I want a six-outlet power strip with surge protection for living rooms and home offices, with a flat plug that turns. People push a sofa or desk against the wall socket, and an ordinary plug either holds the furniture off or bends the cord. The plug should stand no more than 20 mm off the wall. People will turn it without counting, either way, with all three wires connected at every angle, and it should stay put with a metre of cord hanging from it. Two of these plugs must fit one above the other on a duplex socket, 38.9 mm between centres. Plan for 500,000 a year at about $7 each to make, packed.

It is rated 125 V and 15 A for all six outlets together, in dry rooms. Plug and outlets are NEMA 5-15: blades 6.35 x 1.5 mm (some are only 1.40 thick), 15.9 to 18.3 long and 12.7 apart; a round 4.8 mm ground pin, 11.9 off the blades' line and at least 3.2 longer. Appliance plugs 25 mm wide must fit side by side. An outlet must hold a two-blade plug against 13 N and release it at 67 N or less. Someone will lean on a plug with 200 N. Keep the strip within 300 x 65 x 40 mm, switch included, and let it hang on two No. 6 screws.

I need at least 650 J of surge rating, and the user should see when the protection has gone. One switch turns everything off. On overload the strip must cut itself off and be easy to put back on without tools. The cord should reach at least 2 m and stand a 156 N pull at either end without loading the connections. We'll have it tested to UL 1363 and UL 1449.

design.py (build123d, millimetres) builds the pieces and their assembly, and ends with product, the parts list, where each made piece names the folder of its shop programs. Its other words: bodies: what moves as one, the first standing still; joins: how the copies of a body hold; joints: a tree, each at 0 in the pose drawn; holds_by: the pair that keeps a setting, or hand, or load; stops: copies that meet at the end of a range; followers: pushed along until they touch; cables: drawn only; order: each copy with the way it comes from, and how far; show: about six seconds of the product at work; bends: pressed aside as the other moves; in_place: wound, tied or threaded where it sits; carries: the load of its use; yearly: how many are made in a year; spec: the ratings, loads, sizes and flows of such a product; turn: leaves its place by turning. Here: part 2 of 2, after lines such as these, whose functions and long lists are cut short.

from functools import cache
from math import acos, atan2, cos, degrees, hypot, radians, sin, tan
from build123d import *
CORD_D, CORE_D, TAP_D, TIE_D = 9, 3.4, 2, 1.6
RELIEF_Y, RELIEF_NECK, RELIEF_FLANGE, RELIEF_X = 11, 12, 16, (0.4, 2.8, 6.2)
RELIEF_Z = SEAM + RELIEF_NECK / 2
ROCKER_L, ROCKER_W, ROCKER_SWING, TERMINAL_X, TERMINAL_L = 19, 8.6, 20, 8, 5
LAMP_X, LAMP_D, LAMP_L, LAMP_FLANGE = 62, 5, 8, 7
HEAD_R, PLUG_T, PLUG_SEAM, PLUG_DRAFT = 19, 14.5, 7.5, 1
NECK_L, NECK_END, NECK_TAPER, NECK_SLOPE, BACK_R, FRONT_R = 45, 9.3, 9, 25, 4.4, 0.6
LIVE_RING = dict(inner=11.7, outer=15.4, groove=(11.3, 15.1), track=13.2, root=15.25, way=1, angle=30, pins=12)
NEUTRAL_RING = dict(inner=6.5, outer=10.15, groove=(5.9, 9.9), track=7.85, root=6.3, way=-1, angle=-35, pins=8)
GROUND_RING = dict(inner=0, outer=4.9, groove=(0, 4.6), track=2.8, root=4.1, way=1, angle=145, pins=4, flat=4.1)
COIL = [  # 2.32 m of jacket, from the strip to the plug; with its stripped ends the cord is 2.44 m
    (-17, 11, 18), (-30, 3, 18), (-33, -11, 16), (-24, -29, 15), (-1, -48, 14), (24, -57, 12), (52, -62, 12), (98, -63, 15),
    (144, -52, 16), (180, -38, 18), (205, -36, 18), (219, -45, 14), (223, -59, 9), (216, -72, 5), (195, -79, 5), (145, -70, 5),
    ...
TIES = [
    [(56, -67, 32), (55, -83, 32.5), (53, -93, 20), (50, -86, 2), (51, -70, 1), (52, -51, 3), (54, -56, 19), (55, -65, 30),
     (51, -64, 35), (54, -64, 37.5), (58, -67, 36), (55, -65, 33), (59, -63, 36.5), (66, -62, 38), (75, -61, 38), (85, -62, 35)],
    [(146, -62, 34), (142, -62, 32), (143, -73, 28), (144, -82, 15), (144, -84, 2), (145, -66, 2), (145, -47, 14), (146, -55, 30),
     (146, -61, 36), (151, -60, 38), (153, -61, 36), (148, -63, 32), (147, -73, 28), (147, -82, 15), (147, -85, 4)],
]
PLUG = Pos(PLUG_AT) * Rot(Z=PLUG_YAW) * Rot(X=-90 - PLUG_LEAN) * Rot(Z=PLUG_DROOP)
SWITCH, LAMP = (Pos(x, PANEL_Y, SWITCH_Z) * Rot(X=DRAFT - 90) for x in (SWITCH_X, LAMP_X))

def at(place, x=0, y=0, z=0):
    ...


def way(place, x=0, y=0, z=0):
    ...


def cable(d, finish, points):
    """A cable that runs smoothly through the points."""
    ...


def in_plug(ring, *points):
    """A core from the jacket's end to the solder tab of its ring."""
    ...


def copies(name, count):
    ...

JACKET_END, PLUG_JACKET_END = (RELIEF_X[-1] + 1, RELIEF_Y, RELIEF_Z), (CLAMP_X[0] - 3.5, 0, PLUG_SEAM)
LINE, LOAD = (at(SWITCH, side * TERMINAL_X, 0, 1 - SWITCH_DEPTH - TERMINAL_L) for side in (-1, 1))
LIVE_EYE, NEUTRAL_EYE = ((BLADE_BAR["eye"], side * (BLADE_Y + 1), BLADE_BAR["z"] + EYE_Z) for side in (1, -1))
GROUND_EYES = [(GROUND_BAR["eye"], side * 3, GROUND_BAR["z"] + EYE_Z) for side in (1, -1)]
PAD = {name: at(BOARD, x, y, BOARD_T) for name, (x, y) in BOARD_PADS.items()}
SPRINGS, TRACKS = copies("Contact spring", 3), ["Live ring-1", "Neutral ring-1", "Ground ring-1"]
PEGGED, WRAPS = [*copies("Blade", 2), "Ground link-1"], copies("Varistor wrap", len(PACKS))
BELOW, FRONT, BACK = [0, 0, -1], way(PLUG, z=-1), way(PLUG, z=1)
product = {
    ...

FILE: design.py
    "cables": [
        cable(CORD_D, "#dcdbd3 plastic", [JACKET_END, (-3, RELIEF_Y, RELIEF_Z), *COIL, at(PLUG, NECK_L + 3, 0, PLUG_SEAM), at(PLUG, *PLUG_JACKET_END)]),
        *[cable(TIE_D, "white plastic", tie) for tie in TIES],  # twist ties of coated wire, taken off before use
        # cores in the plug
        cable(CORE_D, "black plastic", in_plug(LIVE_RING, PLUG_JACKET_END, (25, 3.2, 8), (23.6, 6.1, 8.5), (20.5, 8.8, 8.7), (17.3, 8.5, 10.3))),
        cable(CORE_D, "white plastic", in_plug(NEUTRAL_RING, PLUG_JACKET_END, (25, -3.2, 8), (23.6, -6.1, 8.5), (20.5, -8.8, 8.7), (17.3, -8.5, 10.3), (11, -6.5, 10.8))),
        cable(CORE_D, "green plastic", in_plug(GROUND_RING, PLUG_JACKET_END, (23.5, 0, 10.2), (19.5, 0, 10.8), (12, 1, 10.8), (5, 2, 10.8), (0, 1, 10.8))),
        # cores and link in the strip; neutral and ground lie under the roof, out of the board's way
        cable(CORE_D, "black plastic", [JACKET_END, (14, 8.5, 17), (20, 3, 19.5), LINE]),
        cable(CORE_D, "black plastic", [LOAD, (52, 1.5, 20.5), (62, 7, 20), (70, 10, 16.5), (76.5, 11, 12.5), LIVE_EYE]),
        cable(CORE_D, "white plastic", [JACKET_END, (14, 8, 18.5), (18, 5.5, 24), (24, 2, 28), (30, 1.5, 28.5), (52, 1, 28.5), (63, -0.5, 26), (68, -1.5, 22.5), (72, -7, 18.5), (76.5, -11, 13), NEUTRAL_EYE]),
        cable(CORE_D, "green plastic", [JACKET_END, (14, 11.5, 17.5), (18.5, 10.5, 24), (24, 8, 28), (30, 7.5, 28.5), (47, 6.5, 28.5), (54, 6, 28), (62, 3.5, 25), (67, 3, 17), (70.5, 6, 10.5), GROUND_EYES[0]]),
        # 18 AWG taps to the surge board and leads of the lamp
        cable(TAP_D, "black plastic", [LIVE_EYE, (76, 10, 10.3), (70, 10.5, 12.5), (64, 13.5, 14), (60, 17, 11), PAD["live"]]),
        cable(TAP_D, "white plastic", [NEUTRAL_EYE, (76, -10, 10.3), (71, -5.5, 14), (65, -1, 15), (57.5, 1.2, 11), PAD["neutral"]]),
        cable(TAP_D, "green plastic", [GROUND_EYES[1], (71, -7, 8), (70.5, -12, 12), (69, -16, 11), PAD["ground"]]),
        cable(1, "red plastic", [at(LAMP, -1.25, 0, -LAMP_L - 2), (59.5, 12.3, 16), PAD["anode"]]),
        cable(1, "blue plastic", [at(LAMP, 1.25, 0, -LAMP_L - 2), (63.5, 11.5, 16), PAD["cathode"]]),
    ],

    "order": [
        {"put": ["Top shell-1"]},
        {"put": ["Ground bar-1", *copies("Blade bar", 2)], "from": BELOW, "travel": 30},
        {"put": ["Strain relief-1"], "from": BELOW, "travel": 30},  # with the cord, whose cores are laid in
        {"put": ["Breaker switch-1", "Rocker-1"], "from": way(SWITCH, z=1), "travel": 30},  # its tabs are soldered while the bay is open
        {"put": ["Protection lamp-1"], "from": way(LAMP, z=1), "travel": 15},
        {"group": "board", "steps": [
            {"put": ["Surge board-1"]},
            {"put": WRAPS, "in_place": "wound"}]},
        {"put": ["@board"], "from": BELOW, "travel": 30},  # the bars' eyes stay free beside it, and are soldered last
        {"put": copies("Board screw", 2), "from": BELOW, "travel": 20},
        {"put": ["Bottom shell-1"], "from": BELOW, "travel": 20},
        {"put": copies("Case screw", 6), "from": BELOW, "travel": 25},
        {"group": "rotor", "steps": [
            {"put": ["Ground link-1"]},
            {"put": ["Ground pin-1"], "from": FRONT, "travel": 10},
            {"put": copies("Blade", 2), "from": BACK, "travel": 25},  # stood in the mould beside the riveted pin
            {"put": ["Pin disc-1"], "from": FRONT, "travel": 30},  # not pushed on but moulded round the pins
            {"put": SPRINGS, "from": BACK, "travel": 10}]},
        {"group": "carrier", "steps": [
            {"put": TRACKS},
            {"put": ["Ring carrier-1"], "from": BACK, "travel": 12}]},  # not pushed on but moulded round the rings
        {"group": "plug", "steps": [
            {"put": ["Plug back-1"]},
            {"put": ["@carrier"], "from": FRONT, "travel": 12},  # with the cores soldered on, rings upward
            {"put": ["@rotor"], "from": FRONT, "travel": 12},
            {"put": ["Plug front-1"], "from": FRONT, "travel": 30},
            {"put": copies("Plug screw", 4), "from": FRONT, "travel": 35}]},
        {"put": ["@plug"], "from": [0, 0, 1], "travel": 50},
    ],
    "show": [
        {"move": {"swivel.turn": 180}, "seconds": 1.5},
        {"move": {"swivel.turn": -180}, "seconds": 2},
        {"move": {"swivel.turn": 0}, "seconds": 1},
        {"move": {"switch": ROCKER_SWING}, "seconds": 0.5},
        {"light": True, "seconds": 1},
    ],
    "carries": [{"on": ["Top shell-1"], "newtons": 200}],  # a hand's full push on a plug
    "spec": {"volts": 125, "watts": 1875, "loads": [
        {"on": "Strain relief-1", "newtons": 156, "way": [-1, 0, 0]},
        {"on": "Pin disc-1", "newtons": 67, "way": FRONT}]},
}
